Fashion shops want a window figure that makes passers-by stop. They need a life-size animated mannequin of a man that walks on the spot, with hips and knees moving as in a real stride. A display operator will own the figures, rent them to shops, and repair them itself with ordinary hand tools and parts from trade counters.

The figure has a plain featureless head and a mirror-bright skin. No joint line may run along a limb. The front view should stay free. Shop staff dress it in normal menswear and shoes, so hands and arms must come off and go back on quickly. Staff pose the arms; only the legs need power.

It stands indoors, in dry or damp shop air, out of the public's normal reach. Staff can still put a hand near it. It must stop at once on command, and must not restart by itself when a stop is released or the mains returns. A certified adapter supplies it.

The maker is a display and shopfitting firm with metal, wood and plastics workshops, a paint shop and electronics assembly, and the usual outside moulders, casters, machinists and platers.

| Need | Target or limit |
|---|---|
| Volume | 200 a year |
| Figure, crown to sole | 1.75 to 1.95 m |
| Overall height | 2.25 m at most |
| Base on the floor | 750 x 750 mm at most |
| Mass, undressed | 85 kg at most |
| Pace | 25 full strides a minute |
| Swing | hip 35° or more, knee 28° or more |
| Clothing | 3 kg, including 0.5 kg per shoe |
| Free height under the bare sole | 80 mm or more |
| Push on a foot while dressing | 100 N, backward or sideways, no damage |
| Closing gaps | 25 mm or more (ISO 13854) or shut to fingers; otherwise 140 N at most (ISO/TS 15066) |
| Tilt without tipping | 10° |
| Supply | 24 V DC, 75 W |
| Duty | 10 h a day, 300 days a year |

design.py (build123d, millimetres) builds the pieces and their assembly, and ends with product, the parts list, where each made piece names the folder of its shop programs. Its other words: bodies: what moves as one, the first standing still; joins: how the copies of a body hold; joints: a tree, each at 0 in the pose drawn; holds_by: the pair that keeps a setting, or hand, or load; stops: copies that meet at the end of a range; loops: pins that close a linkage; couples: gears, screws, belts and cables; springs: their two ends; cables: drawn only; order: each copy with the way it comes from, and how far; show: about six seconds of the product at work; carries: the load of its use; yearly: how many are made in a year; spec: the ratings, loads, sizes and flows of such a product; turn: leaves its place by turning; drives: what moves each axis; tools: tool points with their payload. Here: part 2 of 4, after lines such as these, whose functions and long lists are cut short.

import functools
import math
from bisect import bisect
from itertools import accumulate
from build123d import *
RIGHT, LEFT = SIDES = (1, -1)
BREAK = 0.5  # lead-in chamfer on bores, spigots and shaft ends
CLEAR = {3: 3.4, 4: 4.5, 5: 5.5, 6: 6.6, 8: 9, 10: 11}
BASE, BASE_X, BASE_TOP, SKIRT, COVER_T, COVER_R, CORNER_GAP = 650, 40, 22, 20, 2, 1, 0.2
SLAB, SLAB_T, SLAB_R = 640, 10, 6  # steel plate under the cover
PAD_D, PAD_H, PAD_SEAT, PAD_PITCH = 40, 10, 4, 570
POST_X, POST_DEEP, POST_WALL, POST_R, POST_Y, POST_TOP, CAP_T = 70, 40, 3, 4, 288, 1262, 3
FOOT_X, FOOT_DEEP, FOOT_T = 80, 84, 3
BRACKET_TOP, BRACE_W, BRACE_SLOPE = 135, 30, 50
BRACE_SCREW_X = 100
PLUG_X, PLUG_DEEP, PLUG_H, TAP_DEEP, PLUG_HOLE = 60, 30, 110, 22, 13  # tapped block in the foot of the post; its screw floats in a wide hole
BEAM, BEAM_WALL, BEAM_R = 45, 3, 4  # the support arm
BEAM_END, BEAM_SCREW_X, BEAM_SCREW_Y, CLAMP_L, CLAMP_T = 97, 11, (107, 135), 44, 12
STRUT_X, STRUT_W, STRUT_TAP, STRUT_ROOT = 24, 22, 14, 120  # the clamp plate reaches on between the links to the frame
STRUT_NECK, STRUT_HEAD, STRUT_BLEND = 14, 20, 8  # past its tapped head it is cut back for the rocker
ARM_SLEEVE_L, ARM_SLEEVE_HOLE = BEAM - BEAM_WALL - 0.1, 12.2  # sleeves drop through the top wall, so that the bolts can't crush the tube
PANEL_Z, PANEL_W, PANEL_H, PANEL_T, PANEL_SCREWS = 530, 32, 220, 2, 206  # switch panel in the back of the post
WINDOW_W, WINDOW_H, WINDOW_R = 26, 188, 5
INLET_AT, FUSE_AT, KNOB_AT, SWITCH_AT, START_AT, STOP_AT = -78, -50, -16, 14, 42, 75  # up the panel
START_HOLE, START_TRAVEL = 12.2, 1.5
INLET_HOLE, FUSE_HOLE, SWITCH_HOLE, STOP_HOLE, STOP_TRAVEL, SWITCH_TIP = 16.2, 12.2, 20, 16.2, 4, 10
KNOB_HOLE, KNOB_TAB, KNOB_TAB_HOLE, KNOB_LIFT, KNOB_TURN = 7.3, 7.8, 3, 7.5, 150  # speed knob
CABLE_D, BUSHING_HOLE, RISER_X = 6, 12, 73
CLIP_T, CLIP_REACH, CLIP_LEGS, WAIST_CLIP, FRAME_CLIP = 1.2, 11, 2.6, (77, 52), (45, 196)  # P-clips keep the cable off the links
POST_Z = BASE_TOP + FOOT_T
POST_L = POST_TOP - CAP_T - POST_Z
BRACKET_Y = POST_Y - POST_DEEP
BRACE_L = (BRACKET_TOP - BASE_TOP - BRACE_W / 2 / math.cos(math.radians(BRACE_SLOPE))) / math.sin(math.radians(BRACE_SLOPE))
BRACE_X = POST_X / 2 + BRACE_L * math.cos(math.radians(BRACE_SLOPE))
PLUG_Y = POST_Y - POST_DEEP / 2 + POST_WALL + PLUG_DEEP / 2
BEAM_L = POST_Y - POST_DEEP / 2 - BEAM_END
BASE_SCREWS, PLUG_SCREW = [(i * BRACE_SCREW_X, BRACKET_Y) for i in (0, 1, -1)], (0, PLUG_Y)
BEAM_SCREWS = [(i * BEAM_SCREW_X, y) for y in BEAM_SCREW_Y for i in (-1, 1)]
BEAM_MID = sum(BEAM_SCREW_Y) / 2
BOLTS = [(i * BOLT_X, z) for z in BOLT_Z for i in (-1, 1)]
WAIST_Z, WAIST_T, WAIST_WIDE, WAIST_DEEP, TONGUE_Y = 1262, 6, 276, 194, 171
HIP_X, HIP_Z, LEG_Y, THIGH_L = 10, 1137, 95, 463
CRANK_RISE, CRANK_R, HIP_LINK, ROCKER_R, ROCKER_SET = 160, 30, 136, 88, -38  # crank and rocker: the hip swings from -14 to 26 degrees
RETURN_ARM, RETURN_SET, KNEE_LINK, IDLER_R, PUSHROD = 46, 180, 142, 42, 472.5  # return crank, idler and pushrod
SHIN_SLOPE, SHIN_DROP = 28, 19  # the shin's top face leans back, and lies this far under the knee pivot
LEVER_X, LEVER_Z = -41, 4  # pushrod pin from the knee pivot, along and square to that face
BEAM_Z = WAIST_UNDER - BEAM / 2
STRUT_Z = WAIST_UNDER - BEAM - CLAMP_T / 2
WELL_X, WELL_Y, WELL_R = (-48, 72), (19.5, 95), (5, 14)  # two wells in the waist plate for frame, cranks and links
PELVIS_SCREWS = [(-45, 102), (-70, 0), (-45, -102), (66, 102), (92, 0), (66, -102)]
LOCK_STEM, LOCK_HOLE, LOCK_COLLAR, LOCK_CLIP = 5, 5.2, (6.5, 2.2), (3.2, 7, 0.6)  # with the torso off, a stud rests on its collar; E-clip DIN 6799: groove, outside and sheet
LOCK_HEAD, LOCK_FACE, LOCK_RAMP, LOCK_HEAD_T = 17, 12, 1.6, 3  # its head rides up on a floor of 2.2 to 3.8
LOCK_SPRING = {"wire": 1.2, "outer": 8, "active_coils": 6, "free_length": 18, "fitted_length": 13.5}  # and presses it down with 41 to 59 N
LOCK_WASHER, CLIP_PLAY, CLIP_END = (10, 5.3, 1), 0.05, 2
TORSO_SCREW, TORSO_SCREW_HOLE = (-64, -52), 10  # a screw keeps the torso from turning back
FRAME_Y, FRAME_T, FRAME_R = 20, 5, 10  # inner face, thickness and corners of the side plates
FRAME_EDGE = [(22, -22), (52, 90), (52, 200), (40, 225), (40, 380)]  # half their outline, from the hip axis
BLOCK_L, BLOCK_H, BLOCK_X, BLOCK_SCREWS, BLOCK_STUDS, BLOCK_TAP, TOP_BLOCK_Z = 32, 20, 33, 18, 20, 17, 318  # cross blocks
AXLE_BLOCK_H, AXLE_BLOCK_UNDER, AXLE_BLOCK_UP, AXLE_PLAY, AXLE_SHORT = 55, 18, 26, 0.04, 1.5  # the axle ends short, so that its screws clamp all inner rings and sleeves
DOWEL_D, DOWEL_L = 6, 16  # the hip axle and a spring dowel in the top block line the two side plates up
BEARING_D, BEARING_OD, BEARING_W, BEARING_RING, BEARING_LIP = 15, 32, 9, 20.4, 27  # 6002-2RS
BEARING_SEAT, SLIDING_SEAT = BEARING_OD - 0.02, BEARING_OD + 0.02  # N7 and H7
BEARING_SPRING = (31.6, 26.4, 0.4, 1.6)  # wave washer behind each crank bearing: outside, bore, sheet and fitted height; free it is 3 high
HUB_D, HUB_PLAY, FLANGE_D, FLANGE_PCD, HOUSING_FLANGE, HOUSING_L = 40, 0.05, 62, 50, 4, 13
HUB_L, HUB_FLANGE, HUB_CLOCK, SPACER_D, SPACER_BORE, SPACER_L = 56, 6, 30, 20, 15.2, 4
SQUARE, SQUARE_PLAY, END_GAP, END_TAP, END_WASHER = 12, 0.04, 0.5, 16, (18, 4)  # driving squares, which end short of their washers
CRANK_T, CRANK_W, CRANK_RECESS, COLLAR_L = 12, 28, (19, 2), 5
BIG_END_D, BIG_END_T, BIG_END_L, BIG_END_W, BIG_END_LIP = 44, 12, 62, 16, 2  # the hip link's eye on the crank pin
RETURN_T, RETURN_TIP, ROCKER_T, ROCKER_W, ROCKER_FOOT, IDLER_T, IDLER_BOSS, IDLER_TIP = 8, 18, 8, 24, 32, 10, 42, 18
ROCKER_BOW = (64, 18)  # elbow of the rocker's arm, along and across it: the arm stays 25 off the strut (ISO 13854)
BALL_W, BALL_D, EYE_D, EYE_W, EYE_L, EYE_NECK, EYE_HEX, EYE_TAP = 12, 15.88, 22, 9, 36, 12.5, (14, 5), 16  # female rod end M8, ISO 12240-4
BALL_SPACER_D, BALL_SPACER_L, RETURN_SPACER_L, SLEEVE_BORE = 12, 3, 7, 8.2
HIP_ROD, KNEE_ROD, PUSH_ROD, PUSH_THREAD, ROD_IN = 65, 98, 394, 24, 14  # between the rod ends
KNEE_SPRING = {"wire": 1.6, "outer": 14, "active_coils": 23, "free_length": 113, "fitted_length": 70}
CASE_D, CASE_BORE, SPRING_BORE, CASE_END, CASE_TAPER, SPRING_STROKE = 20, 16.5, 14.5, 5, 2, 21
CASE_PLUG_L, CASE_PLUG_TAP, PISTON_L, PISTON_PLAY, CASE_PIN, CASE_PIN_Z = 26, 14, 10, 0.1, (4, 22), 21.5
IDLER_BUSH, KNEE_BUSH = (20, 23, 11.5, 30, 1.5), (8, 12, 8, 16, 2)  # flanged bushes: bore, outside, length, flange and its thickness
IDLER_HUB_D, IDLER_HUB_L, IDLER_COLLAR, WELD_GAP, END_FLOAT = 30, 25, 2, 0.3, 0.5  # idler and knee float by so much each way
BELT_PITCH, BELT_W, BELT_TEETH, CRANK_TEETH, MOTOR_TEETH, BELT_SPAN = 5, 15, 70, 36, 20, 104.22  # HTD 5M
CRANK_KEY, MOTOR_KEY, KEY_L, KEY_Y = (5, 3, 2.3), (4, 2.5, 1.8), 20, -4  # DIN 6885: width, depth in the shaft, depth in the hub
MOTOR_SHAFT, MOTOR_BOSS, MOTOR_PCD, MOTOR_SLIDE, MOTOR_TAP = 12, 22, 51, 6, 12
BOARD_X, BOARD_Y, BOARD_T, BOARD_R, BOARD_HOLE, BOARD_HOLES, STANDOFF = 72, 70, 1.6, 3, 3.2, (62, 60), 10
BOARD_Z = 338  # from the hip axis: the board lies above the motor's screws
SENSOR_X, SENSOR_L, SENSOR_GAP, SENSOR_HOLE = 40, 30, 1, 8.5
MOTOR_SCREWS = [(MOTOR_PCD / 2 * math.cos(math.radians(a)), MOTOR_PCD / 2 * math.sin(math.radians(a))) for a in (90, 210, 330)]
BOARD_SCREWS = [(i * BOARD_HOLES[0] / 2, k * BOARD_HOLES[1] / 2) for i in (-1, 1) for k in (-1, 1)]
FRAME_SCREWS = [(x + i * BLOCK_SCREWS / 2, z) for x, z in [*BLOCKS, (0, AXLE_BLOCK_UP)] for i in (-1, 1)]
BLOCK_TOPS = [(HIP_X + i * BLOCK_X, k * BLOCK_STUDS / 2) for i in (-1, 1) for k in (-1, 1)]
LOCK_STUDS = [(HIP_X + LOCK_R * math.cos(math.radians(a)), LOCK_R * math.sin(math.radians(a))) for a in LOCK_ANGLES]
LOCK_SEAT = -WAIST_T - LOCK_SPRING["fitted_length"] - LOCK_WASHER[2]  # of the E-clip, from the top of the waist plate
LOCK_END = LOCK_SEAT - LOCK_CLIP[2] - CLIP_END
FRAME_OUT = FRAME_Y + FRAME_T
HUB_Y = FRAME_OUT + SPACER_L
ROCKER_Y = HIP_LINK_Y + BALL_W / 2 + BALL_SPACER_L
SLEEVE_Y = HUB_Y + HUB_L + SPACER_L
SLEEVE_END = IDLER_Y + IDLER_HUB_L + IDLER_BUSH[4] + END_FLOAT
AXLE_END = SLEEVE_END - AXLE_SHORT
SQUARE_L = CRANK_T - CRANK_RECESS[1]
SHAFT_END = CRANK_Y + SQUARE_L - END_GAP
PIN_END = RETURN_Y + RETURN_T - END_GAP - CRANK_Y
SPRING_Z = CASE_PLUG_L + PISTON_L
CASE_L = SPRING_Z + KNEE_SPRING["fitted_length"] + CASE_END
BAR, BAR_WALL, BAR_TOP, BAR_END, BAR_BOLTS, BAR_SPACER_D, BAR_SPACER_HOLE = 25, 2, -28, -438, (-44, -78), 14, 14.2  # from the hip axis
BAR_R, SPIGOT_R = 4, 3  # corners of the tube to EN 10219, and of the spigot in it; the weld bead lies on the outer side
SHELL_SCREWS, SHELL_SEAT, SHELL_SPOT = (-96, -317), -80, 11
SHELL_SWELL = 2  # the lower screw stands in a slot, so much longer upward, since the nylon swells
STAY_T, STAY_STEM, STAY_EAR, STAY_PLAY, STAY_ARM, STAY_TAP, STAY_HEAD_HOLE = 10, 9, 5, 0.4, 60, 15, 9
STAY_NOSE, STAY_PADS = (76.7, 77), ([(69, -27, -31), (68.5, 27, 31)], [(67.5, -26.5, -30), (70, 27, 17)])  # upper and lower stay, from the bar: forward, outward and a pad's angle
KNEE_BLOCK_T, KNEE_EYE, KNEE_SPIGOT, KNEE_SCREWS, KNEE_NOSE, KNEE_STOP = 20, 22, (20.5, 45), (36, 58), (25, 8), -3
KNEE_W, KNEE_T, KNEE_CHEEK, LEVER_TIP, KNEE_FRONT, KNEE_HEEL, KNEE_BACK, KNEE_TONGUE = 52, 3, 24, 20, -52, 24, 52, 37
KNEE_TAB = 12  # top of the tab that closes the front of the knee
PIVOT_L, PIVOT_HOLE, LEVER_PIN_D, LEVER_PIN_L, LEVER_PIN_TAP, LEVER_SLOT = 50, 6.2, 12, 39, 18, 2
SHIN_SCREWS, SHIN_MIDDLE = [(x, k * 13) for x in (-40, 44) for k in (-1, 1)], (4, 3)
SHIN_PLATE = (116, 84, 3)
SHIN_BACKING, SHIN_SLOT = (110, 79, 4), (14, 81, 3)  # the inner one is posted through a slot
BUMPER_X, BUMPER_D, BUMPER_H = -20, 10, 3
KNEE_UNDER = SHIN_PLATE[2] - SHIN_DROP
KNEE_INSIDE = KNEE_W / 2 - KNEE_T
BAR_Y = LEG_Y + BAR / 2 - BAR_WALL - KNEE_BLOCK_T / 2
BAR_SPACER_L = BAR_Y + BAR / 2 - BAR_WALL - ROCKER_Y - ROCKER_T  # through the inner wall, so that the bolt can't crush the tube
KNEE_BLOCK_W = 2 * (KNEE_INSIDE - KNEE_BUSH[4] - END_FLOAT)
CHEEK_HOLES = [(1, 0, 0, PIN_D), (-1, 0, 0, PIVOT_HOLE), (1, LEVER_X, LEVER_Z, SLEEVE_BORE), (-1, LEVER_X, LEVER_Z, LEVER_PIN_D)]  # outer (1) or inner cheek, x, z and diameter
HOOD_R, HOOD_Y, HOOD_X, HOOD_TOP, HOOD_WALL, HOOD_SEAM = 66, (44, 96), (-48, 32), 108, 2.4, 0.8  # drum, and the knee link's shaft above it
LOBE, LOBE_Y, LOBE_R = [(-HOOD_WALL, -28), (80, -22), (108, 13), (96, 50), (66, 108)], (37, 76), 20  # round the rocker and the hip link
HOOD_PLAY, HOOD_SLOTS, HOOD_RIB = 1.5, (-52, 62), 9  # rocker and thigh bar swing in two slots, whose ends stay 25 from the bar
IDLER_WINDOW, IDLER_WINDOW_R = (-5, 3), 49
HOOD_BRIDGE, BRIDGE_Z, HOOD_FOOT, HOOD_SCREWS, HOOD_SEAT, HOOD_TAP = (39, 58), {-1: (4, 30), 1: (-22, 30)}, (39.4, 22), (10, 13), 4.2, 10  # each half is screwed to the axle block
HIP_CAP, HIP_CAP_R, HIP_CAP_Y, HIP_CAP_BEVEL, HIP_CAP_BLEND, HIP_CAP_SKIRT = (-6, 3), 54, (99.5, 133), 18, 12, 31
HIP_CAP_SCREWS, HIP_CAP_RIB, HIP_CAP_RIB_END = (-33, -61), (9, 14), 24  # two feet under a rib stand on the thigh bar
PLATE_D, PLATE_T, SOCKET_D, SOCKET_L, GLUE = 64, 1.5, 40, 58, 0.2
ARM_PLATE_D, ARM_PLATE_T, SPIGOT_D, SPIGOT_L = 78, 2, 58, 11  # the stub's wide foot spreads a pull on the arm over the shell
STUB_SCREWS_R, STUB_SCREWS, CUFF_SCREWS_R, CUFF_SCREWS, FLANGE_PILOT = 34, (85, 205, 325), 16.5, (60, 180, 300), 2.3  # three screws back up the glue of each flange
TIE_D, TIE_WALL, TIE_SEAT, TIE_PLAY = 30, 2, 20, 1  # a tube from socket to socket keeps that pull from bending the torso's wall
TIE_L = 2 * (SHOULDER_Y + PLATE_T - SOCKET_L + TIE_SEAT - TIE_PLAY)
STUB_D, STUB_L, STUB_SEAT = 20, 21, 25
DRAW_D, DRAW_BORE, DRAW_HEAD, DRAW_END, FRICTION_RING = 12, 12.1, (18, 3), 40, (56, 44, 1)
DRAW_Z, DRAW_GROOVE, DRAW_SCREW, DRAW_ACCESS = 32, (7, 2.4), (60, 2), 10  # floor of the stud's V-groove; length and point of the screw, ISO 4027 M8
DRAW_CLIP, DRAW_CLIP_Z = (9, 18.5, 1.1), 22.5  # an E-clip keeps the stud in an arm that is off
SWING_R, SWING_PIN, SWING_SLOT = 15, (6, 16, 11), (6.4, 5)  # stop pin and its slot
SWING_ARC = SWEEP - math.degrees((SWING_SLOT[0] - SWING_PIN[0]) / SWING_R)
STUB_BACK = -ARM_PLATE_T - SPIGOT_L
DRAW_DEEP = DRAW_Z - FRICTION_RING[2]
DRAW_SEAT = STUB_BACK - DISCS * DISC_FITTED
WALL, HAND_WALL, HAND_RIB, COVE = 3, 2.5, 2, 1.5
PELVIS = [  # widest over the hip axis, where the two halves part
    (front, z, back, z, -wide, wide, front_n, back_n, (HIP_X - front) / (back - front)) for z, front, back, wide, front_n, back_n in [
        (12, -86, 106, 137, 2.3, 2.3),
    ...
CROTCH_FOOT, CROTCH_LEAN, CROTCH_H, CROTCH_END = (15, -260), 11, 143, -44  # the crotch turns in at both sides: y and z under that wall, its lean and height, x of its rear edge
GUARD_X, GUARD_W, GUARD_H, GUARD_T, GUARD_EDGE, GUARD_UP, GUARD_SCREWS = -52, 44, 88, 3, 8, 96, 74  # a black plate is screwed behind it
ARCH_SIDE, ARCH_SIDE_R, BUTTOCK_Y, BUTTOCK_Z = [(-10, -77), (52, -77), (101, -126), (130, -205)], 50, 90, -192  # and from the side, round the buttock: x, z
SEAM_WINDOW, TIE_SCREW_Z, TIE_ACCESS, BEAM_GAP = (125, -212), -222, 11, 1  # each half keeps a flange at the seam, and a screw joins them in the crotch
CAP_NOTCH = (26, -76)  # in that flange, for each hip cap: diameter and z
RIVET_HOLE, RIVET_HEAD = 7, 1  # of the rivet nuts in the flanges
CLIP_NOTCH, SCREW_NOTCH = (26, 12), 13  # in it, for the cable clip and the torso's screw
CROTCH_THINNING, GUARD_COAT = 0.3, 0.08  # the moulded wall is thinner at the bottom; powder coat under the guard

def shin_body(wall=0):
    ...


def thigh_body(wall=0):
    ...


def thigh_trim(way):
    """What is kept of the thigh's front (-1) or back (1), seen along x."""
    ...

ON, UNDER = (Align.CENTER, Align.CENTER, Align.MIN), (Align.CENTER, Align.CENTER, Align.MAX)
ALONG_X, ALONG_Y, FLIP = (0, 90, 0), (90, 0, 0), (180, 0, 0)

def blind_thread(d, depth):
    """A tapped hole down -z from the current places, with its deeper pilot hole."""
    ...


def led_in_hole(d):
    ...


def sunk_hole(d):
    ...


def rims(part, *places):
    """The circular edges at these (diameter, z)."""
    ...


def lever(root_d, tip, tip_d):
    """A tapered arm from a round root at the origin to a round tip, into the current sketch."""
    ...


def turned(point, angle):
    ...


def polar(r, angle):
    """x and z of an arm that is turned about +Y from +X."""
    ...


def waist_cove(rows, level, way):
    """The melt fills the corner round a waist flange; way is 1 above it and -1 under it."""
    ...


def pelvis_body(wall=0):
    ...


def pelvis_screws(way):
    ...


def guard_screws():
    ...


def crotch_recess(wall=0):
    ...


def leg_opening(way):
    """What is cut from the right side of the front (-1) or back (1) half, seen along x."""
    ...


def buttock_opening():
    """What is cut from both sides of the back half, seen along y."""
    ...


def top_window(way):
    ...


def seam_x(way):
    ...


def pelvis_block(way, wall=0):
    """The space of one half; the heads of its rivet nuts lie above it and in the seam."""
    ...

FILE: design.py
def pelvis_half(way):
    wide, low = SEAM_WINDOW
    with BuildPart() as room:
        add(Pos(0, 0, -CROTCH_THINNING) * pelvis_body(WALL))
        add(pelvis_block(way, WALL), mode=Mode.INTERSECT)
        add(waist_cove(PELVIS, -RIVET_HEAD - WALL, -1), mode=Mode.SUBTRACT)
        if way < 0:
            add(crotch_recess(WALL), mode=Mode.SUBTRACT)
    with BuildPart() as legs:
        extrude(leg_opening(way), 200, both=True)
        if way > 0:
            extrude(Pos(0, BUTTOCK_Y, 0) * buttock_opening(), 100, dir=(0, 1, 0))
        mirror(about=Plane.XZ)
    with BuildPart() as half:
        add(pelvis_body())
        add(pelvis_block(way), mode=Mode.INTERSECT)
        add(room.part, mode=Mode.SUBTRACT)
        add(legs.part, mode=Mode.SUBTRACT)
        extrude(top_window(way), RIVET_HEAD + WALL + COVE, dir=(0, 0, -1), mode=Mode.SUBTRACT)
        with Locations((seam_x(way), 0, 0)):
            Box(2 * (WALL + COVE), 2 * wide, -2 * low, mode=Mode.SUBTRACT)
        with Locations(*[Location((seam_x(way), side * wide, CAP_NOTCH[1]), ALONG_X) for side in SIDES]):
            Hole(CAP_NOTCH[0] / 2, WALL + COVE)
        with Locations((0, wide, 0)):  # notch for the support arm
            Box(BEAM + 2 * BEAM_GAP, 80, 2 * (BEAM + CLAMP_T + BEAM_GAP), mode=Mode.SUBTRACT)
        with Locations(*pelvis_screws(way)):
            Hole(RIVET_HOLE / 2, 2 * WALL)
        with Locations(Location((seam_x(way), 0, TIE_SCREW_Z), ALONG_X)):
            Hole((RIVET_HOLE if way < 0 else CLEAR[5]) / 2, 2 * WALL)
        if way < 0:
            with Locations((CROTCH_END, 0, low)):
                Box(80, wide, CROTCH_H, align=(Align.MIN, Align.CENTER, Align.MIN), mode=Mode.SUBTRACT)
            with Locations(*guard_screws()):
                Hole(CLEAR[4] / 2, 2 * WALL)
            with Locations(TORSO_SCREW):
                Hole(SCREW_NOTCH / 2, 2 * WALL)
        else:
            with Locations(Location((seam_x(way) + 2 * WALL, 0, TIE_SCREW_Z), ALONG_X)):
                Cylinder(TIE_ACCESS / 2, 150, align=ON, mode=Mode.SUBTRACT)
            with BuildSketch():
                with Locations((WAIST_CLIP[0] + CLIP_REACH, WAIST_CLIP[1])):
                    SlotOverall(*CLIP_NOTCH, rotation=90)
            extrude(amount=-2 * WALL, mode=Mode.SUBTRACT)
    return half.part


def make_crotch_guard():
    """The middle between its two screws is its origin."""
    with BuildPart() as guard:
        with BuildSketch():
            with Locations((GUARD_W / 2 - GUARD_EDGE, 0)):
                RectangleRounded(GUARD_W, GUARD_H, 4)
        extrude(amount=GUARD_T)
        with GridLocations(0, GUARD_SCREWS, 1, 2):
            Hole(4 / 2)
    return guard.part


def make_pelvis_front():
    return pelvis_half(-1)


def make_pelvis_back():
    return pelvis_half(1)


@functools.cache
def make_right_thigh():
    with BuildPart() as kept:
        for way in (-1, 1):
            extrude(thigh_trim(way), 120, dir=(way, 0, 0))
    with BuildPart() as thigh:
        add(thigh_body())
        add(thigh_body(WALL), mode=Mode.SUBTRACT)
        add(kept.part, mode=Mode.INTERSECT)
        for d, way in ((SHELL_SPOT, 1), (CLEAR[5], -1)):  # seats and holes of the shell screws
            with BuildSketch(Plane((SHELL_SEAT, BAR_Y - LEG_Y, 0), x_dir=(0, 0, 1), z_dir=(-1, 0, 0))):
                with Locations((SHELL_SCREWS[0], 0)):
                    Circle(d / 2)
                with Locations((SHELL_SCREWS[1] + SHELL_SWELL / 2, 0)):
                    SlotCenterToCenter(SHELL_SWELL, d)
            extrude(amount=way * 2 * WALL, mode=Mode.SUBTRACT)
    return thigh.part


def make_left_thigh():
    return mirror(make_right_thigh(), about=Plane.XZ)


@functools.cache
def make_right_shin():
    with BuildPart() as shin:
        add(shin_body())
        add(shin_body(WALL), mode=Mode.SUBTRACT)
        with BuildSketch(Plane(Rot(0, SHIN_SLOPE, 0) * Pos(0, 0, -SHIN_DROP))):
            with Locations(SHIN_MIDDLE):
                RectangleRounded(*SHIN_SLOT)
            with Locations(*SHIN_SCREWS):
                Circle(CLEAR[6] / 2)  # wide, since the nylon swells
        extrude(amount=WALL + 1, both=True, mode=Mode.SUBTRACT)
    return shin.part


def make_left_shin():
    return mirror(make_right_shin(), about=Plane.XZ)


# ---------------------------------------------------------------- Stand
def make_base_slab():
    with BuildPart() as slab:
        with BuildSketch():
            RectangleRounded(SLAB, SLAB, SLAB_R)
        extrude(amount=SLAB_T)
        with Locations(*[Location((x - BASE_X, y, 0), FLIP) for x, y in BASE_SCREWS]):
            sunk_hole(10)
        with Locations((-BASE_X, PLUG_Y)):
            Hole(PLUG_HOLE / 2)
        with GridLocations(PAD_PITCH, PAD_PITCH, 2, 2):
            Hole(6 / 2)
    return slab.part


def make_base_cover():
    """A tray folded over the slab, open side down; its top lies at z = 0."""
    bend = COVER_R + COVER_T
    flat = BASE / 2 - bend
    with BuildPart() as cover:
        Box(2 * flat, 2 * flat, COVER_T, align=UNDER)
        for angle in (0, 90, 180, 270):
            with BuildSketch(Plane.XZ.rotated((0, 0, angle))):
                with Locations((flat, -bend)):
                    Circle(bend)
                    Circle(COVER_R, mode=Mode.SUBTRACT)
                    Rectangle(bend, bend, align=Align.MIN, mode=Mode.INTERSECT)
            extrude(amount=flat, both=True)
            with Locations(Rot(0, 0, angle) * Pos((BASE - COVER_T) / 2, 0, -bend)):  # two skirts close the corners
                Box(COVER_T, BASE if angle % 180 else BASE - 2 * (COVER_T + CORNER_GAP), SKIRT - bend, align=UNDER)
        with Locations(*[(x - BASE_X, y) for x, y in BASE_SCREWS]):
            Hole(CLEAR[10] / 2, COVER_T)
        with Locations((-BASE_X, PLUG_Y)):
            Hole(PLUG_HOLE / 2, COVER_T)
    return cover.part


def make_foot_plate():
    with BuildPart() as plate:
        with BuildSketch():
            RectangleRounded(FOOT_X, FOOT_DEEP, 2)
            for y, d in ((BRACKET_Y, CLEAR[10]), (PLUG_Y, PLUG_HOLE)):
                with Locations((0, y - POST_Y + POST_DEEP / 2)):
                    Circle(d / 2, mode=Mode.SUBTRACT)
        extrude(amount=FOOT_T)
    return plate.part


def post_block(wide, deep, high, hole):
    with BuildPart() as block:
        Box(wide, deep, high, align=ON)
        with Locations(*[Location((x, 0, z - POST_Z), ALONG_Y) for x, z in BOLTS]):
            Hole(hole / 2)
        with Locations(Rot(*FLIP)):
            blind_thread(10, TAP_DEEP)
    return block.part


def make_bracket_upright():
    return post_block(POST_X, POST_DEEP, BRACKET_TOP - POST_Z, CLEAR[10])


def make_post_plug():
    return post_block(PLUG_X, PLUG_DEEP, PLUG_H, 10)


def brace_place():
    """The brace from the middle of the bracket; its z runs up the slope."""
    return Pos(BRACE_X, 0, BASE_TOP) * Rot(0, BRACE_SLOPE - 90, 0)


def make_bracket_brace():
    foot, head = (BRACE_W / 2 * math.tan(math.radians(a)) for a in (90 - BRACE_SLOPE, BRACE_SLOPE))
    with BuildPart() as brace:
        with BuildSketch(Plane.XZ):  # mitred to the base and to the upright
            Polygon((-BRACE_W / 2, foot), (BRACE_W / 2, -foot), (BRACE_W / 2, BRACE_L + head), (-BRACE_W / 2, BRACE_L - head), align=None)
        extrude(amount=POST_DEEP / 2, both=True)
        with Locations(brace_place().inverse() * Location((BRACE_SCREW_X, 0, BASE_TOP), FLIP)):
            blind_thread(10, TAP_DEEP)
    return brace.part


def tube(wide, deep, wall, r, length):
    with BuildPart() as part:
        with BuildSketch():
            RectangleRounded(wide, deep, r)
            if r > wall:
                RectangleRounded(wide - 2 * wall, deep - 2 * wall, r - wall, mode=Mode.SUBTRACT)
            else:
                Rectangle(wide - 2 * wall, deep - 2 * wall, mode=Mode.SUBTRACT)
        extrude(amount=length)
    return part.part


def make_post():
    with BuildPart() as post:
        add(tube(POST_X, POST_DEEP, POST_WALL, POST_R, POST_L))
        with Locations(*[Location((x, -POST_DEEP / 2, z - POST_Z), ALONG_Y) for x, z in BOLTS]):
            Hole(CLEAR[10] / 2, 2 * POST_WALL)
        with Locations(Location((0, -POST_DEEP / 2, BEAM_Z - POST_Z), ALONG_Y)):
            Hole(BUSHING_HOLE / 2, 2 * POST_WALL)
        with BuildSketch(Plane((POST_X / 2, 0, PANEL_Z - POST_Z), x_dir=(0, 1, 0), z_dir=(1, 0, 0))):
            RectangleRounded(WINDOW_W, WINDOW_H, WINDOW_R)
            with GridLocations(0, PANEL_SCREWS, 1, 2):
                Circle(3 / 2)
        extrude(amount=-POST_WALL, mode=Mode.SUBTRACT)
    return post.part


def make_support_arm():
    """Its z runs from under the waist plate to the post, and its y points down. The end inside the pelvis stays open, for pulling the cable through."""
    with BuildPart() as beam:
        add(tube(BEAM, BEAM, BEAM_WALL, BEAM_R, BEAM_L))
        with Locations(*[Location((x, 0, y - BEAM_END), ALONG_Y) for x, y in BEAM_SCREWS]):
            Hole(CLEAR[8] / 2)
            Cylinder(ARM_SLEEVE_HOLE / 2, BEAM / 2, align=ON, mode=Mode.SUBTRACT)
        with Locations(Location((BEAM / 2, 0, BEAM_MID - BEAM_END), ALONG_X)):
            Hole(BUSHING_HOLE / 2, 2 * BEAM_WALL)
    return beam.part


def make_clamp_plate():
    """It clamps the support arm to the waist plate, and its strut takes the figure's moments off that thin plate."""
    front, head = STRUT_X - STRUT_W / 2, FRAME_OUT + STRUT_HEAD
    with BuildPart() as plate:
        with BuildSketch() as shape:
            with Locations((0, BEAM_MID)):
                Rectangle(BEAM, CLAMP_L)
            Polygon((front, FRAME_OUT), (front + STRUT_W, FRAME_OUT), (front + STRUT_W, head), (front + STRUT_NECK, head + STRUT_BLEND),
                    (front + STRUT_NECK, STRUT_ROOT - STRUT_BLEND), (BEAM / 2, STRUT_ROOT), (front, STRUT_ROOT), align=None)
            fillet(shape.vertices().filter_by_position(Axis.Y, head, TONGUE_Y), 4)
        extrude(amount=CLAMP_T)
        with Locations(*BEAM_SCREWS):
            Hole(8 / 2)
        with Locations(Location((STRUT_X, FRAME_OUT, CLAMP_T / 2), ALONG_Y)):
            blind_thread(8, STRUT_TAP)
    return plate.part


def make_switch_panel():
    with BuildPart() as panel:
        with BuildSketch():
            RectangleRounded(PANEL_W, PANEL_H, 3)
            with GridLocations(0, PANEL_SCREWS, 1, 2):
                Circle(CLEAR[3] / 2, mode=Mode.SUBTRACT)
            with Locations((KNOB_TAB, KNOB_AT)):
                Circle(KNOB_TAB_HOLE / 2, mode=Mode.SUBTRACT)
            for y, d in ((INLET_AT, INLET_HOLE), (FUSE_AT, FUSE_HOLE), (KNOB_AT, KNOB_HOLE), (SWITCH_AT, SWITCH_HOLE), (START_AT, START_HOLE), (STOP_AT, STOP_HOLE)):
                with Locations((0, y)):
                    Circle(d / 2, mode=Mode.SUBTRACT)
        extrude(amount=PANEL_T)
    return panel.part


# ---------------------------------------------------------------- Waist plate and frame
def make_waist_plate():
    with BuildPart() as plate:
        with BuildSketch() as shape:
            with Locations((HIP_X, 0)):
                SlotOverall(WAIST_WIDE, WAIST_DEEP, rotation=90)
            Rectangle(BEAM, TONGUE_Y, align=(Align.CENTER, Align.MIN))
            fillet(shape.vertices().filter_by_position(Axis.Y, WAIST_DEEP / 2, TONGUE_Y + 1), 3)
            for side in SIDES:
                with BuildSketch(mode=Mode.SUBTRACT) as well:
                    with Locations((sum(WELL_X) / 2, side * sum(WELL_Y) / 2)):
                        Rectangle(WELL_X[1] - WELL_X[0], WELL_Y[1] - WELL_Y[0])
                    for y, r in zip(WELL_Y, WELL_R):
                        fillet(well.vertices().filter_by_position(Axis.Y, side * y - 1, side * y + 1), r)
        extrude(amount=WAIST_T)
        for places, d in ((LOCK_STUDS, LOCK_HOLE), ([TORSO_SCREW], 6), ([WAIST_CLIP], 4), (BLOCK_TOPS, CLEAR[6]), ([(RISER_X, 0)], BUSHING_HOLE)):
            with Locations(*places):
                Hole(d / 2)
        for places, d in ((PELVIS_SCREWS, 5), (BEAM_SCREWS, 8)):
            with Locations(*[(x, y, WAIST_T) for x, y in places]):
                sunk_hole(d)
    return plate.part


def clip_groove(clip, d, z):
    """The groove for an E-clip in a shaft of diameter d, up from z."""
    with Locations((0, 0, z)):
        add(ring(d, clip[0], clip[2] + CLIP_PLAY), mode=Mode.SUBTRACT)


def make_lock_stud():
    """The top of the waist plate lies at z = 0."""
    with BuildPart() as stud:
        with Locations((0, 0, WALL)):
            Cylinder(LOCK_HEAD / 2, LOCK_HEAD_T, align=ON)
            chamfer(rims(stud, (LOCK_HEAD, WALL)), LOCK_RAMP, (LOCK_HEAD - LOCK_FACE) / 2, reference=stud.faces().filter_by(GeomType.CYLINDER)[0])
            Cylinder(LOCK_COLLAR[0] / 2, LOCK_COLLAR[1], align=UNDER)
            Cylinder(LOCK_STEM / 2, WALL - LOCK_END, align=UNDER)
        chamfer(rims(stud, (LOCK_STEM, LOCK_END)), BREAK)
        clip_groove(LOCK_CLIP, LOCK_STEM, LOCK_SEAT - LOCK_CLIP[2])
    return stud.part


def make_lock_spring():
    return coil(LOCK_SPRING)

def make_frame_plate():
    """The hip axis is its origin."""
    with BuildPart() as plate:
        with BuildSketch() as shape:
            Polygon(*FRAME_EDGE, *[(-x, z) for x, z in FRAME_EDGE[::-1]], align=None)
            fillet(shape.vertices(), FRAME_R)
            with Locations((0, CRANK_RISE + BELT_SPAN)):  # the motor slides to tighten the belt
                SlotCenterToCenter(MOTOR_SLIDE, MOTOR_BOSS + 1, rotation=90, mode=Mode.SUBTRACT)
                with Locations(*MOTOR_SCREWS):
                    SlotCenterToCenter(MOTOR_SLIDE, CLEAR[6], rotation=90, mode=Mode.SUBTRACT)
        extrude(amount=FRAME_T)
        Hole(BEARING_D / 2)
        with Locations((0, TOP_BLOCK_Z)):
            Hole(DOWEL_D / 2)
        with Locations(*FRAME_SCREWS):
            Hole(CLEAR[6] / 2)
        with Locations((0, CRANK_RISE)):
            Hole(HUB_D / 2)
            with PolarLocations(FLANGE_PCD / 2, 3, 90):
                Hole(5 / 2)
        with Locations((SENSOR_X, CRANK_RISE)):
            Hole(SENSOR_HOLE / 2)
        with Locations((STRUT_X - HIP_X, STRUT_Z - HIP_Z)):
            Hole(CLEAR[8] / 2)
        with Locations(FRAME_CLIP):
            Hole(4 / 2)
        with Locations(*[(x, BOARD_Z + z) for x, z in BOARD_SCREWS]):
            Hole(3 / 2)
    return plate.part


def frame_threads(z):
    """Two holes through a block, tapped from both ends for the side plates."""
    with Locations(*[Location((i * BLOCK_SCREWS / 2, side * FRAME_Y, z), (-90 * side, 0, 0)) for i in (-1, 1) for side in SIDES]):
        blind_thread(6, BLOCK_TAP)


def make_frame_block():
    with BuildPart() as block:
        Box(BLOCK_L, 2 * FRAME_Y, BLOCK_H)
        frame_threads(0)
        with GridLocations(0, BLOCK_STUDS, 1, 2):
            Hole(6 / 2)
    return block.part


def make_top_block():
    with BuildPart() as block:
        Box(BLOCK_L, 2 * FRAME_Y, BLOCK_H)
        frame_threads(0)
        with Locations(*[Location((0, side * FRAME_Y, 0), (-90 * side, 0, 0)) for side in SIDES]):
            led_in_hole(DOWEL_D)
    return block.part


def make_axle_block():
    with BuildPart() as block:
        with Locations((0, 0, -AXLE_BLOCK_UNDER)):
            Box(BLOCK_L, 2 * FRAME_Y, AXLE_BLOCK_H, align=ON)
            Cylinder(6 / 2, AXLE_BLOCK_UNDER, align=ON, mode=Mode.SUBTRACT)
        frame_threads(AXLE_BLOCK_UP)
        with Locations(*[place for way in BRIDGE_Z for place in hood_screws(way)]):
            blind_thread(5, HOOD_TAP)
        with Locations(*[Location((0, side * FRAME_Y, 0), (-90 * side, 0, 0)) for side in SIDES]):
            led_in_hole(BEARING_D)
    return block.part


def make_bearing_housing():
    with BuildPart() as housing:
        Cylinder((HUB_D - HUB_PLAY) / 2, HOUSING_L, align=UNDER)
        Cylinder(FLANGE_D / 2, HOUSING_FLANGE, align=UNDER)
        CounterBoreHole(BEARING_LIP / 2, SLIDING_SEAT / 2, BEARING_W + BEARING_SPRING[3])
        chamfer(rims(housing, (SLIDING_SEAT, 0), (FLANGE_D, 0), (HUB_D - HUB_PLAY, -HOUSING_L)), BREAK)
        with PolarLocations(FLANGE_PCD / 2, 3):
            Hole(CLEAR[5] / 2)
    return housing.part


def make_control_board():
    with BuildPart() as board:
        with BuildSketch():
            RectangleRounded(BOARD_X, BOARD_Y, BOARD_R)
            with Locations(*BOARD_SCREWS):
                Circle(BOARD_HOLE / 2, mode=Mode.SUBTRACT)
        extrude(amount=BOARD_T)
    return board.part


# ---------------------------------------------------------------- Cranks and links
def key_place(d, key):
    """The floor of the keyway in the +x side of a shaft along z."""
    return Plane((d / 2 - key[1], 0, KEY_Y), x_dir=(0, 0, 1), z_dir=(1, 0, 0))


def square_end(end, length):
    """A round of the bearings' bore with four flats, under z = end and with a chamfer at its end."""
    with BuildPart() as stub:
        with Locations((0, 0, end)):
            Cylinder(BEARING_D / 2, length, align=UNDER)
            chamfer(rims(stub, (BEARING_D, end)), BREAK)
            Box(SQUARE - SQUARE_PLAY, SQUARE - SQUARE_PLAY, length, align=UNDER, mode=Mode.INTERSECT)
    return stub.part


def make_crankshaft():
    """It ends short of the cranks and their washers, so that its two screws clamp cranks, spacers, inner rings and slip hub into one."""
    with BuildPart() as shaft:
        Cylinder(BEARING_D / 2, 2 * (SHAFT_END - SQUARE_L))
        with Locations((0, 0, 0), Rot(*FLIP)):
            add(square_end(SHAFT_END, SQUARE_L))
        with BuildSketch(key_place(BEARING_D, CRANK_KEY)):
            SlotOverall(KEY_L, CRANK_KEY[0])
        extrude(amount=CRANK_KEY[1], mode=Mode.SUBTRACT)
        with Locations((0, 0, SHAFT_END), Location((0, 0, -SHAFT_END), FLIP)):
            blind_thread(6, END_TAP)
    return shaft.part


def make_crank():
    """Web and pin are one piece: the pin carries the hip link, and on its square the return crank."""
    with BuildPart() as crank:
        with BuildSketch():
            SlotCenterPoint((CRANK_R / 2, 0), (CRANK_R, 0), CRANK_W)
            Rectangle(SQUARE, SQUARE, mode=Mode.SUBTRACT)
        extrude(amount=CRANK_T)
        with Locations((0, 0, CRANK_T)):
            Cylinder(CRANK_RECESS[0] / 2, CRANK_RECESS[1], align=UNDER, mode=Mode.SUBTRACT)
        with Locations((CRANK_R, 0)):
            Cylinder(SPACER_D / 2, CRANK_T + COLLAR_L, align=ON)
            Cylinder(BEARING_D / 2, PIN_END - RETURN_T, align=ON)
            add(square_end(PIN_END, RETURN_T))
        with Locations((CRANK_R, 0, PIN_END)):
            blind_thread(6, END_TAP)
    return crank.part


def make_crank_washer():
    with BuildPart() as washer:
        Cylinder(END_WASHER[0] / 2, END_WASHER[1], align=ON)
        with Locations((0, 0, END_WASHER[1])):
            sunk_hole(6)
    return washer.part


def make_big_end():
    """Its x points along the link."""
    with BuildPart() as eye:
        with BuildSketch() as shape:
            Circle(BIG_END_D / 2)
            Rectangle(BIG_END_L, BIG_END_W, align=(Align.MIN, Align.CENTER))
            fillet(shape.vertices().filter_by_position(Axis.X, BIG_END_D / 4, BIG_END_D / 2 - 1), 10)
        extrude(amount=BIG_END_T)
        with Locations((0, 0, BIG_END_T)):
            CounterBoreHole(BEARING_LIP / 2, BEARING_SEAT / 2, BIG_END_T - BIG_END_LIP)
        chamfer(rims(eye, (BEARING_SEAT, BIG_END_T)), BREAK)
        with Locations(Location((BIG_END_L, 0, BIG_END_T / 2), ALONG_X)):
            blind_thread(8, EYE_TAP)
    return eye.part


def make_return_crank():
    tip = turned((RETURN_ARM, 0), RETURN_SET)
    with BuildPart() as crank:
        with BuildSketch():
            lever(CRANK_W, tip, RETURN_TIP)
            Rectangle(SQUARE, SQUARE, mode=Mode.SUBTRACT)
        extrude(amount=RETURN_T)
        with Locations(tip):
            Hole(8 / 2)
    return crank.part


def make_hip_axle():
    with BuildPart() as axle:
        Cylinder((BEARING_D - AXLE_PLAY) / 2, 2 * AXLE_END)
        chamfer(axle.edges().filter_by(GeomType.CIRCLE), BREAK)
        with Locations((0, 0, AXLE_END), Location((0, 0, -AXLE_END), FLIP)):
            blind_thread(8, END_TAP)
    return axle.part


def make_hip_hub():
    with BuildPart() as hub:
        Cylinder((HUB_D - HUB_PLAY) / 2, HUB_L, align=ON)
        with Locations((0, 0, ROCKER_Y - HUB_Y)):
            Cylinder(FLANGE_D / 2, HUB_FLANGE, align=UNDER)
        with Locations((0, 0, HUB_L), Rot(*FLIP)):
            CounterBoreHole(BEARING_LIP / 2, BEARING_SEAT / 2, BEARING_W)
        chamfer(rims(hub, *[(d, z) for d in (BEARING_SEAT, HUB_D - HUB_PLAY) for z in (0, HUB_L)]), BREAK)
        with PolarLocations(FLANGE_PCD / 2, 3):
            Hole(CLEAR[5] / 2)
    return hub.part


def make_hip_rocker():
    """Its y points down the thigh."""
    tip, elbow = turned((ROCKER_R, 0), ROCKER_SET), turned(ROCKER_BOW, ROCKER_SET)
    with BuildPart() as rocker:
        with BuildSketch() as outline:
            lever(FLANGE_D, (0, -BAR_BOLTS[1]), ROCKER_FOOT)
            lever(HUB_D, elbow, ROCKER_W)
            with Locations(elbow):
                lever(ROCKER_W, (tip[0] - elbow[0], tip[1] - elbow[1]), ROCKER_W)
            fillet(outline.vertices().sort_by_distance((*turned((ROCKER_BOW[0], 0), ROCKER_SET), 0))[0], ROCKER_W / 2)
        extrude(amount=ROCKER_T)
        Hole(HUB_D / 2)
        with PolarLocations(FLANGE_PCD / 2, 3, HUB_CLOCK):
            Hole(5 / 2)
        with Locations(tip, *[(0, -z) for z in BAR_BOLTS]):
            Hole(8 / 2)
    return rocker.part


def make_idler_lever():
    with BuildPart() as idler:
        with BuildSketch():
            lever(IDLER_BOSS, (IDLER_R, 0), IDLER_TIP)
        extrude(amount=IDLER_T)
        Hole((IDLER_HUB_D + WELD_GAP) / 2)
        with Locations((IDLER_R, 0)):
            Hole(SLEEVE_BORE / 2)
    return idler.part


def make_idler_hub():
    with BuildPart() as hub:
        Cylinder(IDLER_HUB_D / 2, IDLER_HUB_L, align=ON)
        Hole(IDLER_BUSH[1] / 2)
        chamfer(hub.edges().filter_by(GeomType.CIRCLE), BREAK)
    return hub.part


def make_idler_sleeve():
    """Clamped on the axle, it alone sets the idler's end float."""
    with BuildPart() as sleeve:
        Cylinder((IDLER_BUSH[0] - AXLE_PLAY) / 2, SLEEVE_END - SLEEVE_Y, align=ON)
        Cylinder(IDLER_BUSH[3] / 2, IDLER_COLLAR, align=ON)
        Hole(BEARING_D / 2)
        chamfer(rims(sleeve, (IDLER_BUSH[0] - AXLE_PLAY, SLEEVE_END - SLEEVE_Y), (BEARING_D, 0)), BREAK)
    return sleeve.part


def make_pushrod():
    with BuildPart() as rod:
        Cylinder(8 / 2, PUSH_ROD, align=ON)  # M8 at both ends
    return rod.part


def make_spring_case():
    """The step in its bore stops the piston before the spring goes solid."""
    with BuildPart() as case:
        Cylinder(CASE_D / 2, CASE_L, align=ON)
        chamfer(rims(case, (CASE_D, CASE_L)), CASE_TAPER)
        for d, deep in ((CASE_BORE, SPRING_Z + SPRING_STROKE), (SPRING_BORE, CASE_L - CASE_END), (SLEEVE_BORE, CASE_L)):
            Cylinder(d / 2, deep, align=ON, mode=Mode.SUBTRACT)
        with Locations((0, 0, CASE_L - CASE_END)):  # the drill's point centres the spring
            Cone(SPRING_BORE / 2, 0, SPRING_BORE / 2 * math.tan(math.radians(20)), align=ON, mode=Mode.SUBTRACT)
        chamfer(rims(case, (CASE_BORE, 0)), BREAK)
        with Locations(Location((0, 0, CASE_PIN_Z), ALONG_Y)):
            Hole(CASE_PIN[0] / 2)
    return case.part


def make_case_plug():
    with BuildPart() as plug:
        Cylinder((CASE_BORE - PISTON_PLAY) / 2, CASE_PLUG_L, align=ON)
        chamfer(plug.edges().filter_by(GeomType.CIRCLE), BREAK)
        with Locations(Rot(*FLIP)):
            blind_thread(8, CASE_PLUG_TAP)
        with Locations(Location((0, 0, CASE_PIN_Z), ALONG_Y)):
            Hole(CASE_PIN[0] / 2)
    return plug.part


def make_spring_piston():
    with BuildPart() as piston:
        Cylinder((CASE_BORE - PISTON_PLAY) / 2, PISTON_L, align=ON)
        chamfer(piston.edges().filter_by(GeomType.CIRCLE), BREAK)
        Hole(8 / 2)
    return piston.part


def ring(outside, bore, length):
    with BuildPart() as part:
        Cylinder(outside / 2, length, align=ON)
        Hole(bore / 2)
    return part.part


def coil(spring):
    return ring(spring["outer"], spring["outer"] - 2 * spring["wire"], spring["fitted_length"])


def make_knee_spring():
    return coil(KNEE_SPRING)


def make_shaft_spacer():
    return ring(SPACER_D, SPACER_BORE, SPACER_L)


def make_axle_spacer():
    return ring(SPACER_D, SPACER_BORE, HUB_L - 2 * BEARING_W)  # between the inner rings of a hip


def make_ball_spacer():
    return ring(BALL_SPACER_D, SLEEVE_BORE, BALL_SPACER_L)


def make_return_spacer():
    return ring(BALL_SPACER_D, SLEEVE_BORE, RETURN_SPACER_L)


def make_arm_sleeve():
    return ring(BALL_SPACER_D, SLEEVE_BORE, ARM_SLEEVE_L)


def make_frame_sleeve():
    return ring(BAR_SPACER_D, CLEAR[8], 2 * FRAME_Y - 0.1)


def make_bar_spacer():
    return ring(BAR_SPACER_D, CLEAR[8], BAR_SPACER_L)


# ---------------------------------------------------------------- Thigh bar and knee
@functools.cache
def make_right_thigh_bar():
    """The hip axis is its origin."""
    with BuildPart() as bar:
        with Locations((0, 0, BAR_END)):
            add(tube(BAR, BAR, BAR_WALL, BAR_R, BAR_TOP - BAR_END))
        for heights, way, d in ((BAR_BOLTS, ALONG_Y, 8), ([z - THIGH_L for z in KNEE_SCREWS], ALONG_Y, 6), (SHELL_SCREWS, ALONG_X, 5)):
            with Locations(*[Location((0, 0, z), way) for z in heights]):
                Hole(CLEAR[d] / 2)
        with Locations(*[Location((0, -BAR / 2, z), ALONG_Y) for z in BAR_BOLTS]):  # the spacers go in here
            Hole(BAR_SPACER_HOLE / 2, 2 * BAR_WALL)
        with Locations(*[Location((BAR / 2, 0, z), ALONG_X) for z in SHELL_SCREWS]):  # and the heads of the stay bolts here
            Hole(STAY_HEAD_HOLE / 2, 2 * BAR_WALL)
        with Locations(*[Location((HIP_CAP[0], BAR / 2, z), ALONG_Y) for z in HIP_CAP_SCREWS]):
            Hole(3 / 2, 2 * BAR_WALL)
    return bar.part


def make_left_thigh_bar():
    return mirror(make_right_thigh_bar(), about=Plane.XZ)


def shell_stay(k):
    """A rib across the thigh; its x points forward from the bar. The shell is screwed to its nose and rests on a pad at the end of each arm."""
    arms = [[(u + a, v + b) for a, b in (turned((0, w * BUMPER_D / 2), angle) for w in (-1, 1))] for u, v, angle in STAY_PADS[k]]
    with BuildPart() as stay:
        with BuildSketch():
            with Locations((BAR / 2, 0)):
                Rectangle(STAY_NOSE[k] - BAR / 2, STAY_STEM, align=(Align.MIN, Align.CENTER))
                RectangleRounded(2 * STAY_EAR, BAR + 2 * STAY_EAR, 2)
            Polygon((STAY_ARM, arms[0][0][1]), *arms[0], *arms[1], (STAY_ARM, arms[1][1][1]), align=None)
            Rectangle(BAR, BAR + STAY_PLAY, mode=Mode.SUBTRACT)  # the saddle keeps it from turning
        extrude(amount=STAY_T)
        with Locations(Location((STAY_NOSE[k], 0, STAY_T / 2), ALONG_X), Location((BAR / 2, 0, STAY_T / 2), (0, -90, 0))):
            blind_thread(5, STAY_TAP)
    return stay.part


def make_shell_stay():
    return shell_stay(0)


def make_lower_shell_stay():
    return shell_stay(1)


def make_knee_block():
    """The knee pivot is its origin and its y points up the thigh. The nose meets the bumper just past a straight leg."""
    seat, (wide, long) = THIGH_L + BAR_END, KNEE_SPIGOT
    under = KNEE_UNDER + KNEE_T + BUMPER_H
    nose = [turned(p, KNEE_STOP - SHIN_SLOPE) for p in ((-KNEE_NOSE[0], under + KNEE_NOSE[1]), (-KNEE_NOSE[0], under), (0, under))]
    with BuildPart() as block:
        with BuildSketch() as shape:
            Polygon((KNEE_EYE / 2, 0), (BAR / 2, seat), (-BAR / 2, seat), *nose, align=None)
            Circle(KNEE_EYE / 2)
            fillet(shape.vertices().sort_by(Axis.Y)[0], KNEE_NOSE[1])
        extrude(amount=KNEE_BLOCK_W / 2, both=True)
        with BuildSketch(Plane.XZ.offset(-seat)):
            RectangleRounded(wide, KNEE_BLOCK_T, SPIGOT_R)
        extrude(amount=-long)
        chamfer(block.edges().group_by(Axis.Y)[-1], 2 * BREAK)
        with Locations((0, 0, KNEE_BLOCK_W / 2), Location((0, 0, -KNEE_BLOCK_W / 2), FLIP)):
            led_in_hole(KNEE_BUSH[1])
        with Locations(*[(0, z) for z in KNEE_SCREWS]):
            Hole(6 / 2)
    return block.part


def knee_cheek():
    """One cheek of the knee bracket, above its bend."""
    root = KNEE_UNDER + 2 * KNEE_T
    with BuildSketch() as cheek:
        lever(KNEE_CHEEK, (LEVER_X, LEVER_Z), LEVER_TIP)
        Polygon((KNEE_FRONT, root), (KNEE_HEEL, root), turned((KNEE_CHEEK / 2, 0), 38), (LEVER_X - LEVER_TIP / 2, LEVER_Z), align=None)
        with Locations((0, root)):
            Rectangle(2 * KNEE_BACK, KNEE_CHEEK, align=(Align.CENTER, Align.MAX), mode=Mode.SUBTRACT)
    return cheek.sketch


@functools.cache
def make_right_knee_bracket():
    """A channel on the shin's top face, round the knee pivot. Pivot and lever pin are each clamped to one cheek and slide in the other, so its width may vary."""
    flat = KNEE_INSIDE - KNEE_T
    with BuildPart() as bracket:
        with BuildSketch(Plane.YZ.offset(KNEE_FRONT)):
            with Locations((0, KNEE_UNDER + 2 * KNEE_T)):
                SlotCenterToCenter(2 * flat, 4 * KNEE_T)
                SlotCenterToCenter(2 * flat, 2 * KNEE_T, mode=Mode.SUBTRACT)
                Rectangle(KNEE_W, 2 * KNEE_T, align=(Align.CENTER, Align.MIN), mode=Mode.SUBTRACT)
        extrude(amount=KNEE_HEEL - KNEE_FRONT)
        with BuildSketch(Plane.XY.offset(KNEE_UNDER)) as tongue:
            Rectangle(KNEE_BACK, KNEE_TONGUE, align=(Align.MIN, Align.CENTER))
            fillet(tongue.vertices().group_by(Axis.X)[-1], 4)
        extrude(amount=KNEE_T)
        with BuildSketch(Plane.XZ):
            with Locations((KNEE_FRONT, KNEE_UNDER + 2 * KNEE_T)):
                Circle(2 * KNEE_T)
                Circle(KNEE_T, mode=Mode.SUBTRACT)
                Rectangle(2 * KNEE_T, 2 * KNEE_T, align=Align.MAX, mode=Mode.INTERSECT)
            with Locations((KNEE_FRONT - KNEE_T, KNEE_TAB)):
                Rectangle(KNEE_T, KNEE_TAB - KNEE_UNDER - 2 * KNEE_T, align=Align.MAX)
        extrude(amount=KNEE_TONGUE / 2, both=True)
        fillet(bracket.edges().filter_by(Axis.X).group_by(Axis.Z)[-1], 4)
        for y in (KNEE_W / 2, -KNEE_INSIDE):
            extrude(Plane.XZ.offset(-y) * knee_cheek(), KNEE_T, dir=(0, -1, 0))
        for side, x, z, d in CHEEK_HOLES:
            with Locations(Location((x, side * KNEE_INSIDE, z), ALONG_Y)):
                Hole(d / 2, 2 * KNEE_T)
        with Locations(*[(x, y, KNEE_UNDER) for x, y in SHIN_SCREWS]):
            Hole(CLEAR[5] / 2, KNEE_T)
    return bracket.part


def make_left_knee_bracket():
    return mirror(make_right_knee_bracket(), about=Plane.XZ)


def shin_plate(long, wide, thick, hole):
    """It lies about z = 0, and is turned over for the left leg."""
    with BuildPart() as plate:
        with BuildSketch():
            with Locations(SHIN_MIDDLE):
                SlotOverall(long, wide)
            with Locations(*SHIN_SCREWS):
                Circle(hole / 2, mode=Mode.SUBTRACT)
        extrude(amount=thick / 2, both=True)
    return plate.part


def make_shin_plate():
    return shin_plate(*SHIN_PLATE, CLEAR[5])


def make_shin_backing():
    return shin_plate(*SHIN_BACKING, 5)


def make_lever_pin():
    """Its face on the rod end's ball lies at z = 0."""
    with BuildPart() as pin:
        Cylinder((LEVER_PIN_D - HUB_PLAY) / 2, LEVER_PIN_L, align=UNDER)
        chamfer(pin.edges().filter_by(GeomType.CIRCLE), BREAK)
        blind_thread(8, LEVER_PIN_TAP)
        with Locations((0, 0, -LEVER_PIN_L)):  # a screwdriver holds it
            Box(LEVER_PIN_D, LEVER_SLOT, LEVER_SLOT, align=ON, mode=Mode.SUBTRACT)
    return pin.part


# ---------------------------------------------------------------- Hip guards
def layer(shape, inner, outer, mode=Mode.ADD):
    """An outline in x and z, drawn out between two distances from the middle plane."""
    extrude(Plane.XZ.offset(-inner) * shape, outer - inner, dir=(0, 1, 0), mode=mode)


def hood_body(wall=0):
    """The hood of the right hip, or with wall the room inside it; it runs on above its top edge."""
    top = HOOD_TOP + LOBE_R
    with BuildSketch() as drum:
        Circle(HOOD_R - wall)
        with Locations((HOOD_X[0] + wall, 0)):
            Rectangle(HOOD_X[1] - HOOD_X[0] - 2 * wall, top, align=Align.MIN)
    with BuildSketch() as lobe:
        Polygon(*LOBE, (LOBE[-1][0], top), (LOBE[0][0], top), align=None)
        fillet(lobe.vertices().sort_by(Axis.X)[-3:], LOBE_R)
        offset(amount=-wall, kind=Kind.INTERSECTION)
    with BuildPart() as body:
        for shape, (inner, outer) in ((drum, HOOD_Y), (lobe, LOBE_Y)):
            layer(shape.sketch, inner + wall, outer - wall)
    return body.part


def hood_screws(way):
    """Their holes in the axle block; z points out of it."""
    return [Location((way * BLOCK_L / 2, side * HOOD_SCREWS[0], HOOD_SCREWS[1]), (0, way * 90, 0)) for side in SIDES]


def hip_guard(way):
    """The front (-1) or back (1) half of the hood over both hips; the hip axis is its origin."""
    rocker_slot, bar_slot = (ROCKER_Y - HOOD_PLAY, ROCKER_Y + ROCKER_T + HOOD_PLAY), (BAR_Y - BAR / 2 - HOOD_PLAY, HOOD_Y[1])
    (low, high), side = BRIDGE_Z[way], (Align.MIN if way > 0 else Align.MAX, Align.CENTER)
    with BuildSketch() as sweep:
        Polygon((0, 0), *[polar(3 * HOOD_R, 90 + a) for a in HOOD_SLOTS[::-1]], align=None)
    with BuildSketch() as rib:  # between the two slots
        Circle(HOOD_R)
        Circle(HOOD_R - HOOD_RIB, mode=Mode.SUBTRACT)
        Rectangle(3 * HOOD_R, 3 * HOOD_R, align=(Align.CENTER, Align.MAX), mode=Mode.INTERSECT)
    with BuildSketch() as bridge:
        with Locations((way * HOOD_BRIDGE[0], (low + high) / 2)):
            Rectangle(HOOD_BRIDGE[1] - HOOD_BRIDGE[0], high - low, align=side)
    with BuildPart() as guard:
        add(hood_body())
        layer(bridge.sketch, 0, HOOD_Y[0])
        add(hood_body(HOOD_WALL), mode=Mode.SUBTRACT)
        layer(rib.sketch, rocker_slot[1], bar_slot[0])
        for slot in (rocker_slot, bar_slot):
            layer(sweep.sketch, *slot, Mode.SUBTRACT)
        with Locations(Location((0, HOOD_Y[0], 0), ALONG_Y)):
            Hole(HUB_D / 2 + HOOD_PLAY, HOOD_Y[0] - LOBE_Y[0] + HOOD_WALL)
        with Locations(Location((IDLER_WINDOW[0], HOOD_Y[1], IDLER_WINDOW[1]), ALONG_Y)):
            Hole(IDLER_WINDOW_R, 2 * HOOD_WALL)
        mirror(about=Plane.XZ)
        with Locations((way * HOOD_SEAM / 2, 0, HOOD_TOP)):
            Box(3 * HOOD_R, 3 * HOOD_Y[1], 3 * HOOD_R, align=(*side, Align.MAX), mode=Mode.INTERSECT)
        with Locations((way * BLOCK_L / 2, 0, HOOD_SCREWS[1])):  # the foot fits between the side plates
            Box(HOOD_BRIDGE[0] - BLOCK_L / 2, *HOOD_FOOT, align=(*side, Align.CENTER))
        with Locations(*[place * Pos(0, 0, HOOD_R) for place in hood_screws(way)]):
            CounterBoreHole(CLEAR[5] / 2, CLEAR[10] / 2, HOOD_R - HOOD_SEAT, HOOD_R)
        if way > 0:
            with Locations((0, 0, STRUT_Z - HIP_Z)):  # notch for the strut
                Box(STRUT_X - HIP_X + STRUT_W / 2 + HOOD_PLAY, HOOD_Y[1], CLAMP_T + 2 * HOOD_PLAY, align=(Align.MIN, Align.MIN, Align.CENTER), mode=Mode.SUBTRACT)
    return guard.part


def make_front_hip_guard():
    return hip_guard(-1)


def make_rear_hip_guard():
    return hip_guard(1)


def cap_body(wall=0):
    r, deep = HIP_CAP_R - wall, HIP_CAP_Y[1] - HIP_CAP_Y[0] - wall
    bevel = HIP_CAP_BEVEL - (2 - math.sqrt(2)) * wall
    with BuildSketch(Plane.YZ) as profile:
        Polygon((0, 0), (r, 0), (r, deep - bevel), (r - bevel, deep), (0, deep), align=None)
        fillet(profile.vertices().group_by(Axis.X)[-1].sort_by(Axis.Y)[-1], HIP_CAP_BLEND - wall)
    with BuildPart() as body:
        revolve(profile.sketch, Axis.Z, 180)
        extrude(profile.sketch, HIP_CAP_SKIRT, dir=(1, 0, 0))
        mirror(about=Plane.XZ)
    return body.part


def make_hip_cap():
    """Its x points down the thigh, and its open side lies at z = 0."""
    deep, (wide, high) = HIP_CAP_Y[1] - HIP_CAP_Y[0], HIP_CAP_RIB
    feet = [(HIP_CAP[1] - z, 0, deep) for z in HIP_CAP_SCREWS]
    with BuildPart() as cap:
        add(cap_body())
        add(cap_body(HOOD_WALL), mode=Mode.SUBTRACT)
        with BuildSketch(Plane.XY.offset(deep)):
            SlotCenterPoint(((HIP_CAP_RIB_END + feet[1][0]) / 2, 0), feet[1][:2], wide)
        extrude(amount=-high)
        with Locations(*feet):
            Cylinder(wide / 2, HIP_CAP_Y[1] - BAR_Y - BAR / 2, align=UNDER)
            Hole(CLEAR[3] / 2)
    return cap.part


# ---------------------------------------------------------------- Shoulder and wrist fittings
def make_shoulder_socket():
    """The flange's face lies at z = 0."""
    with BuildPart() as socket:
        Cylinder(SOCKET_D / 2, SOCKET_L, align=UNDER)
        Cylinder(PLATE_D / 2, PLATE_T, align=UNDER)
        with Locations(Location((0, 0, -SOCKET_L), FLIP)):
            CounterBoreHole(DRAW_BORE / 2, (TIE_D + GLUE) / 2, TIE_SEAT)
        Hole(STUB_D / 2, STUB_SEAT)
        chamfer(rims(socket, (STUB_D, 0), (DRAW_BORE, -STUB_SEAT), (SOCKET_D, -SOCKET_L), (TIE_D + GLUE, -SOCKET_L)), BREAK)
        with Locations(Location((0, 0, -DRAW_DEEP), ALONG_X)):
            Cylinder(8 / 2, SOCKET_D, align=ON, mode=Mode.SUBTRACT)
        with BuildSketch():
            SlotArc(CenterArc((0, 0), SWING_R, 180 - SWING_ARC / 2, SWING_ARC), SWING_SLOT[0])
        extrude(amount=-SWING_SLOT[1], mode=Mode.SUBTRACT)
    return socket.part


def make_shoulder_tube():
    return ring(TIE_D, TIE_D - 2 * TIE_WALL, TIE_L)


def make_shoulder_stub():
    with BuildPart() as stub:
        Cylinder((STUB_D - HUB_PLAY) / 2, STUB_L, align=ON)
        Cylinder(ARM_PLATE_D / 2, ARM_PLATE_T, align=UNDER)
        Cylinder(SPIGOT_D / 2, -STUB_BACK, align=UNDER)
        Hole(DRAW_D / 2)
        chamfer(rims(stub, (STUB_D - HUB_PLAY, STUB_L), (SPIGOT_D, STUB_BACK), (DRAW_D, STUB_BACK)), BREAK)
        with Locations((SWING_R, 0)):
            Hole(SWING_PIN[0] / 2)
        with PolarLocations(STUB_SCREWS_R, len(STUB_SCREWS), STUB_SCREWS[0]):
            sunk_hole(3)
    return stub.part


def draw_groove():
    """The section of the stud's V-groove, radius and z; the screw's point bears on its floor and on its inner flank."""
    floor, inner = DRAW_GROOVE[0] / 2, DRAW_Z + DRAW_SCREW[1] / 2
    outer, deep = inner - DRAW_GROOVE[1], DRAW_D / 2 - floor
    return [(floor + deep, inner + deep), (floor, inner), (floor, outer), (floor + deep, outer - deep)]


def make_shoulder_stud():
    """It lies in the stub and shares its origin. The screw holds it still, and the disc springs turn, greased, under its head."""
    with BuildPart() as stud:
        with Locations((0, 0, DRAW_SEAT)):
            Cylinder((DRAW_D - HUB_PLAY) / 2, DRAW_END - DRAW_SEAT, align=ON)
            Cylinder(DRAW_HEAD[0] / 2, DRAW_HEAD[1], align=UNDER)
        chamfer(rims(stud, (DRAW_D - HUB_PLAY, DRAW_END)), BREAK)
        with BuildSketch(Plane.XZ):
            Polygon(*draw_groove(), align=None)
        revolve(axis=Axis.Z, mode=Mode.SUBTRACT)
        clip_groove(DRAW_CLIP, DRAW_D, DRAW_CLIP_Z)
    return stud.part
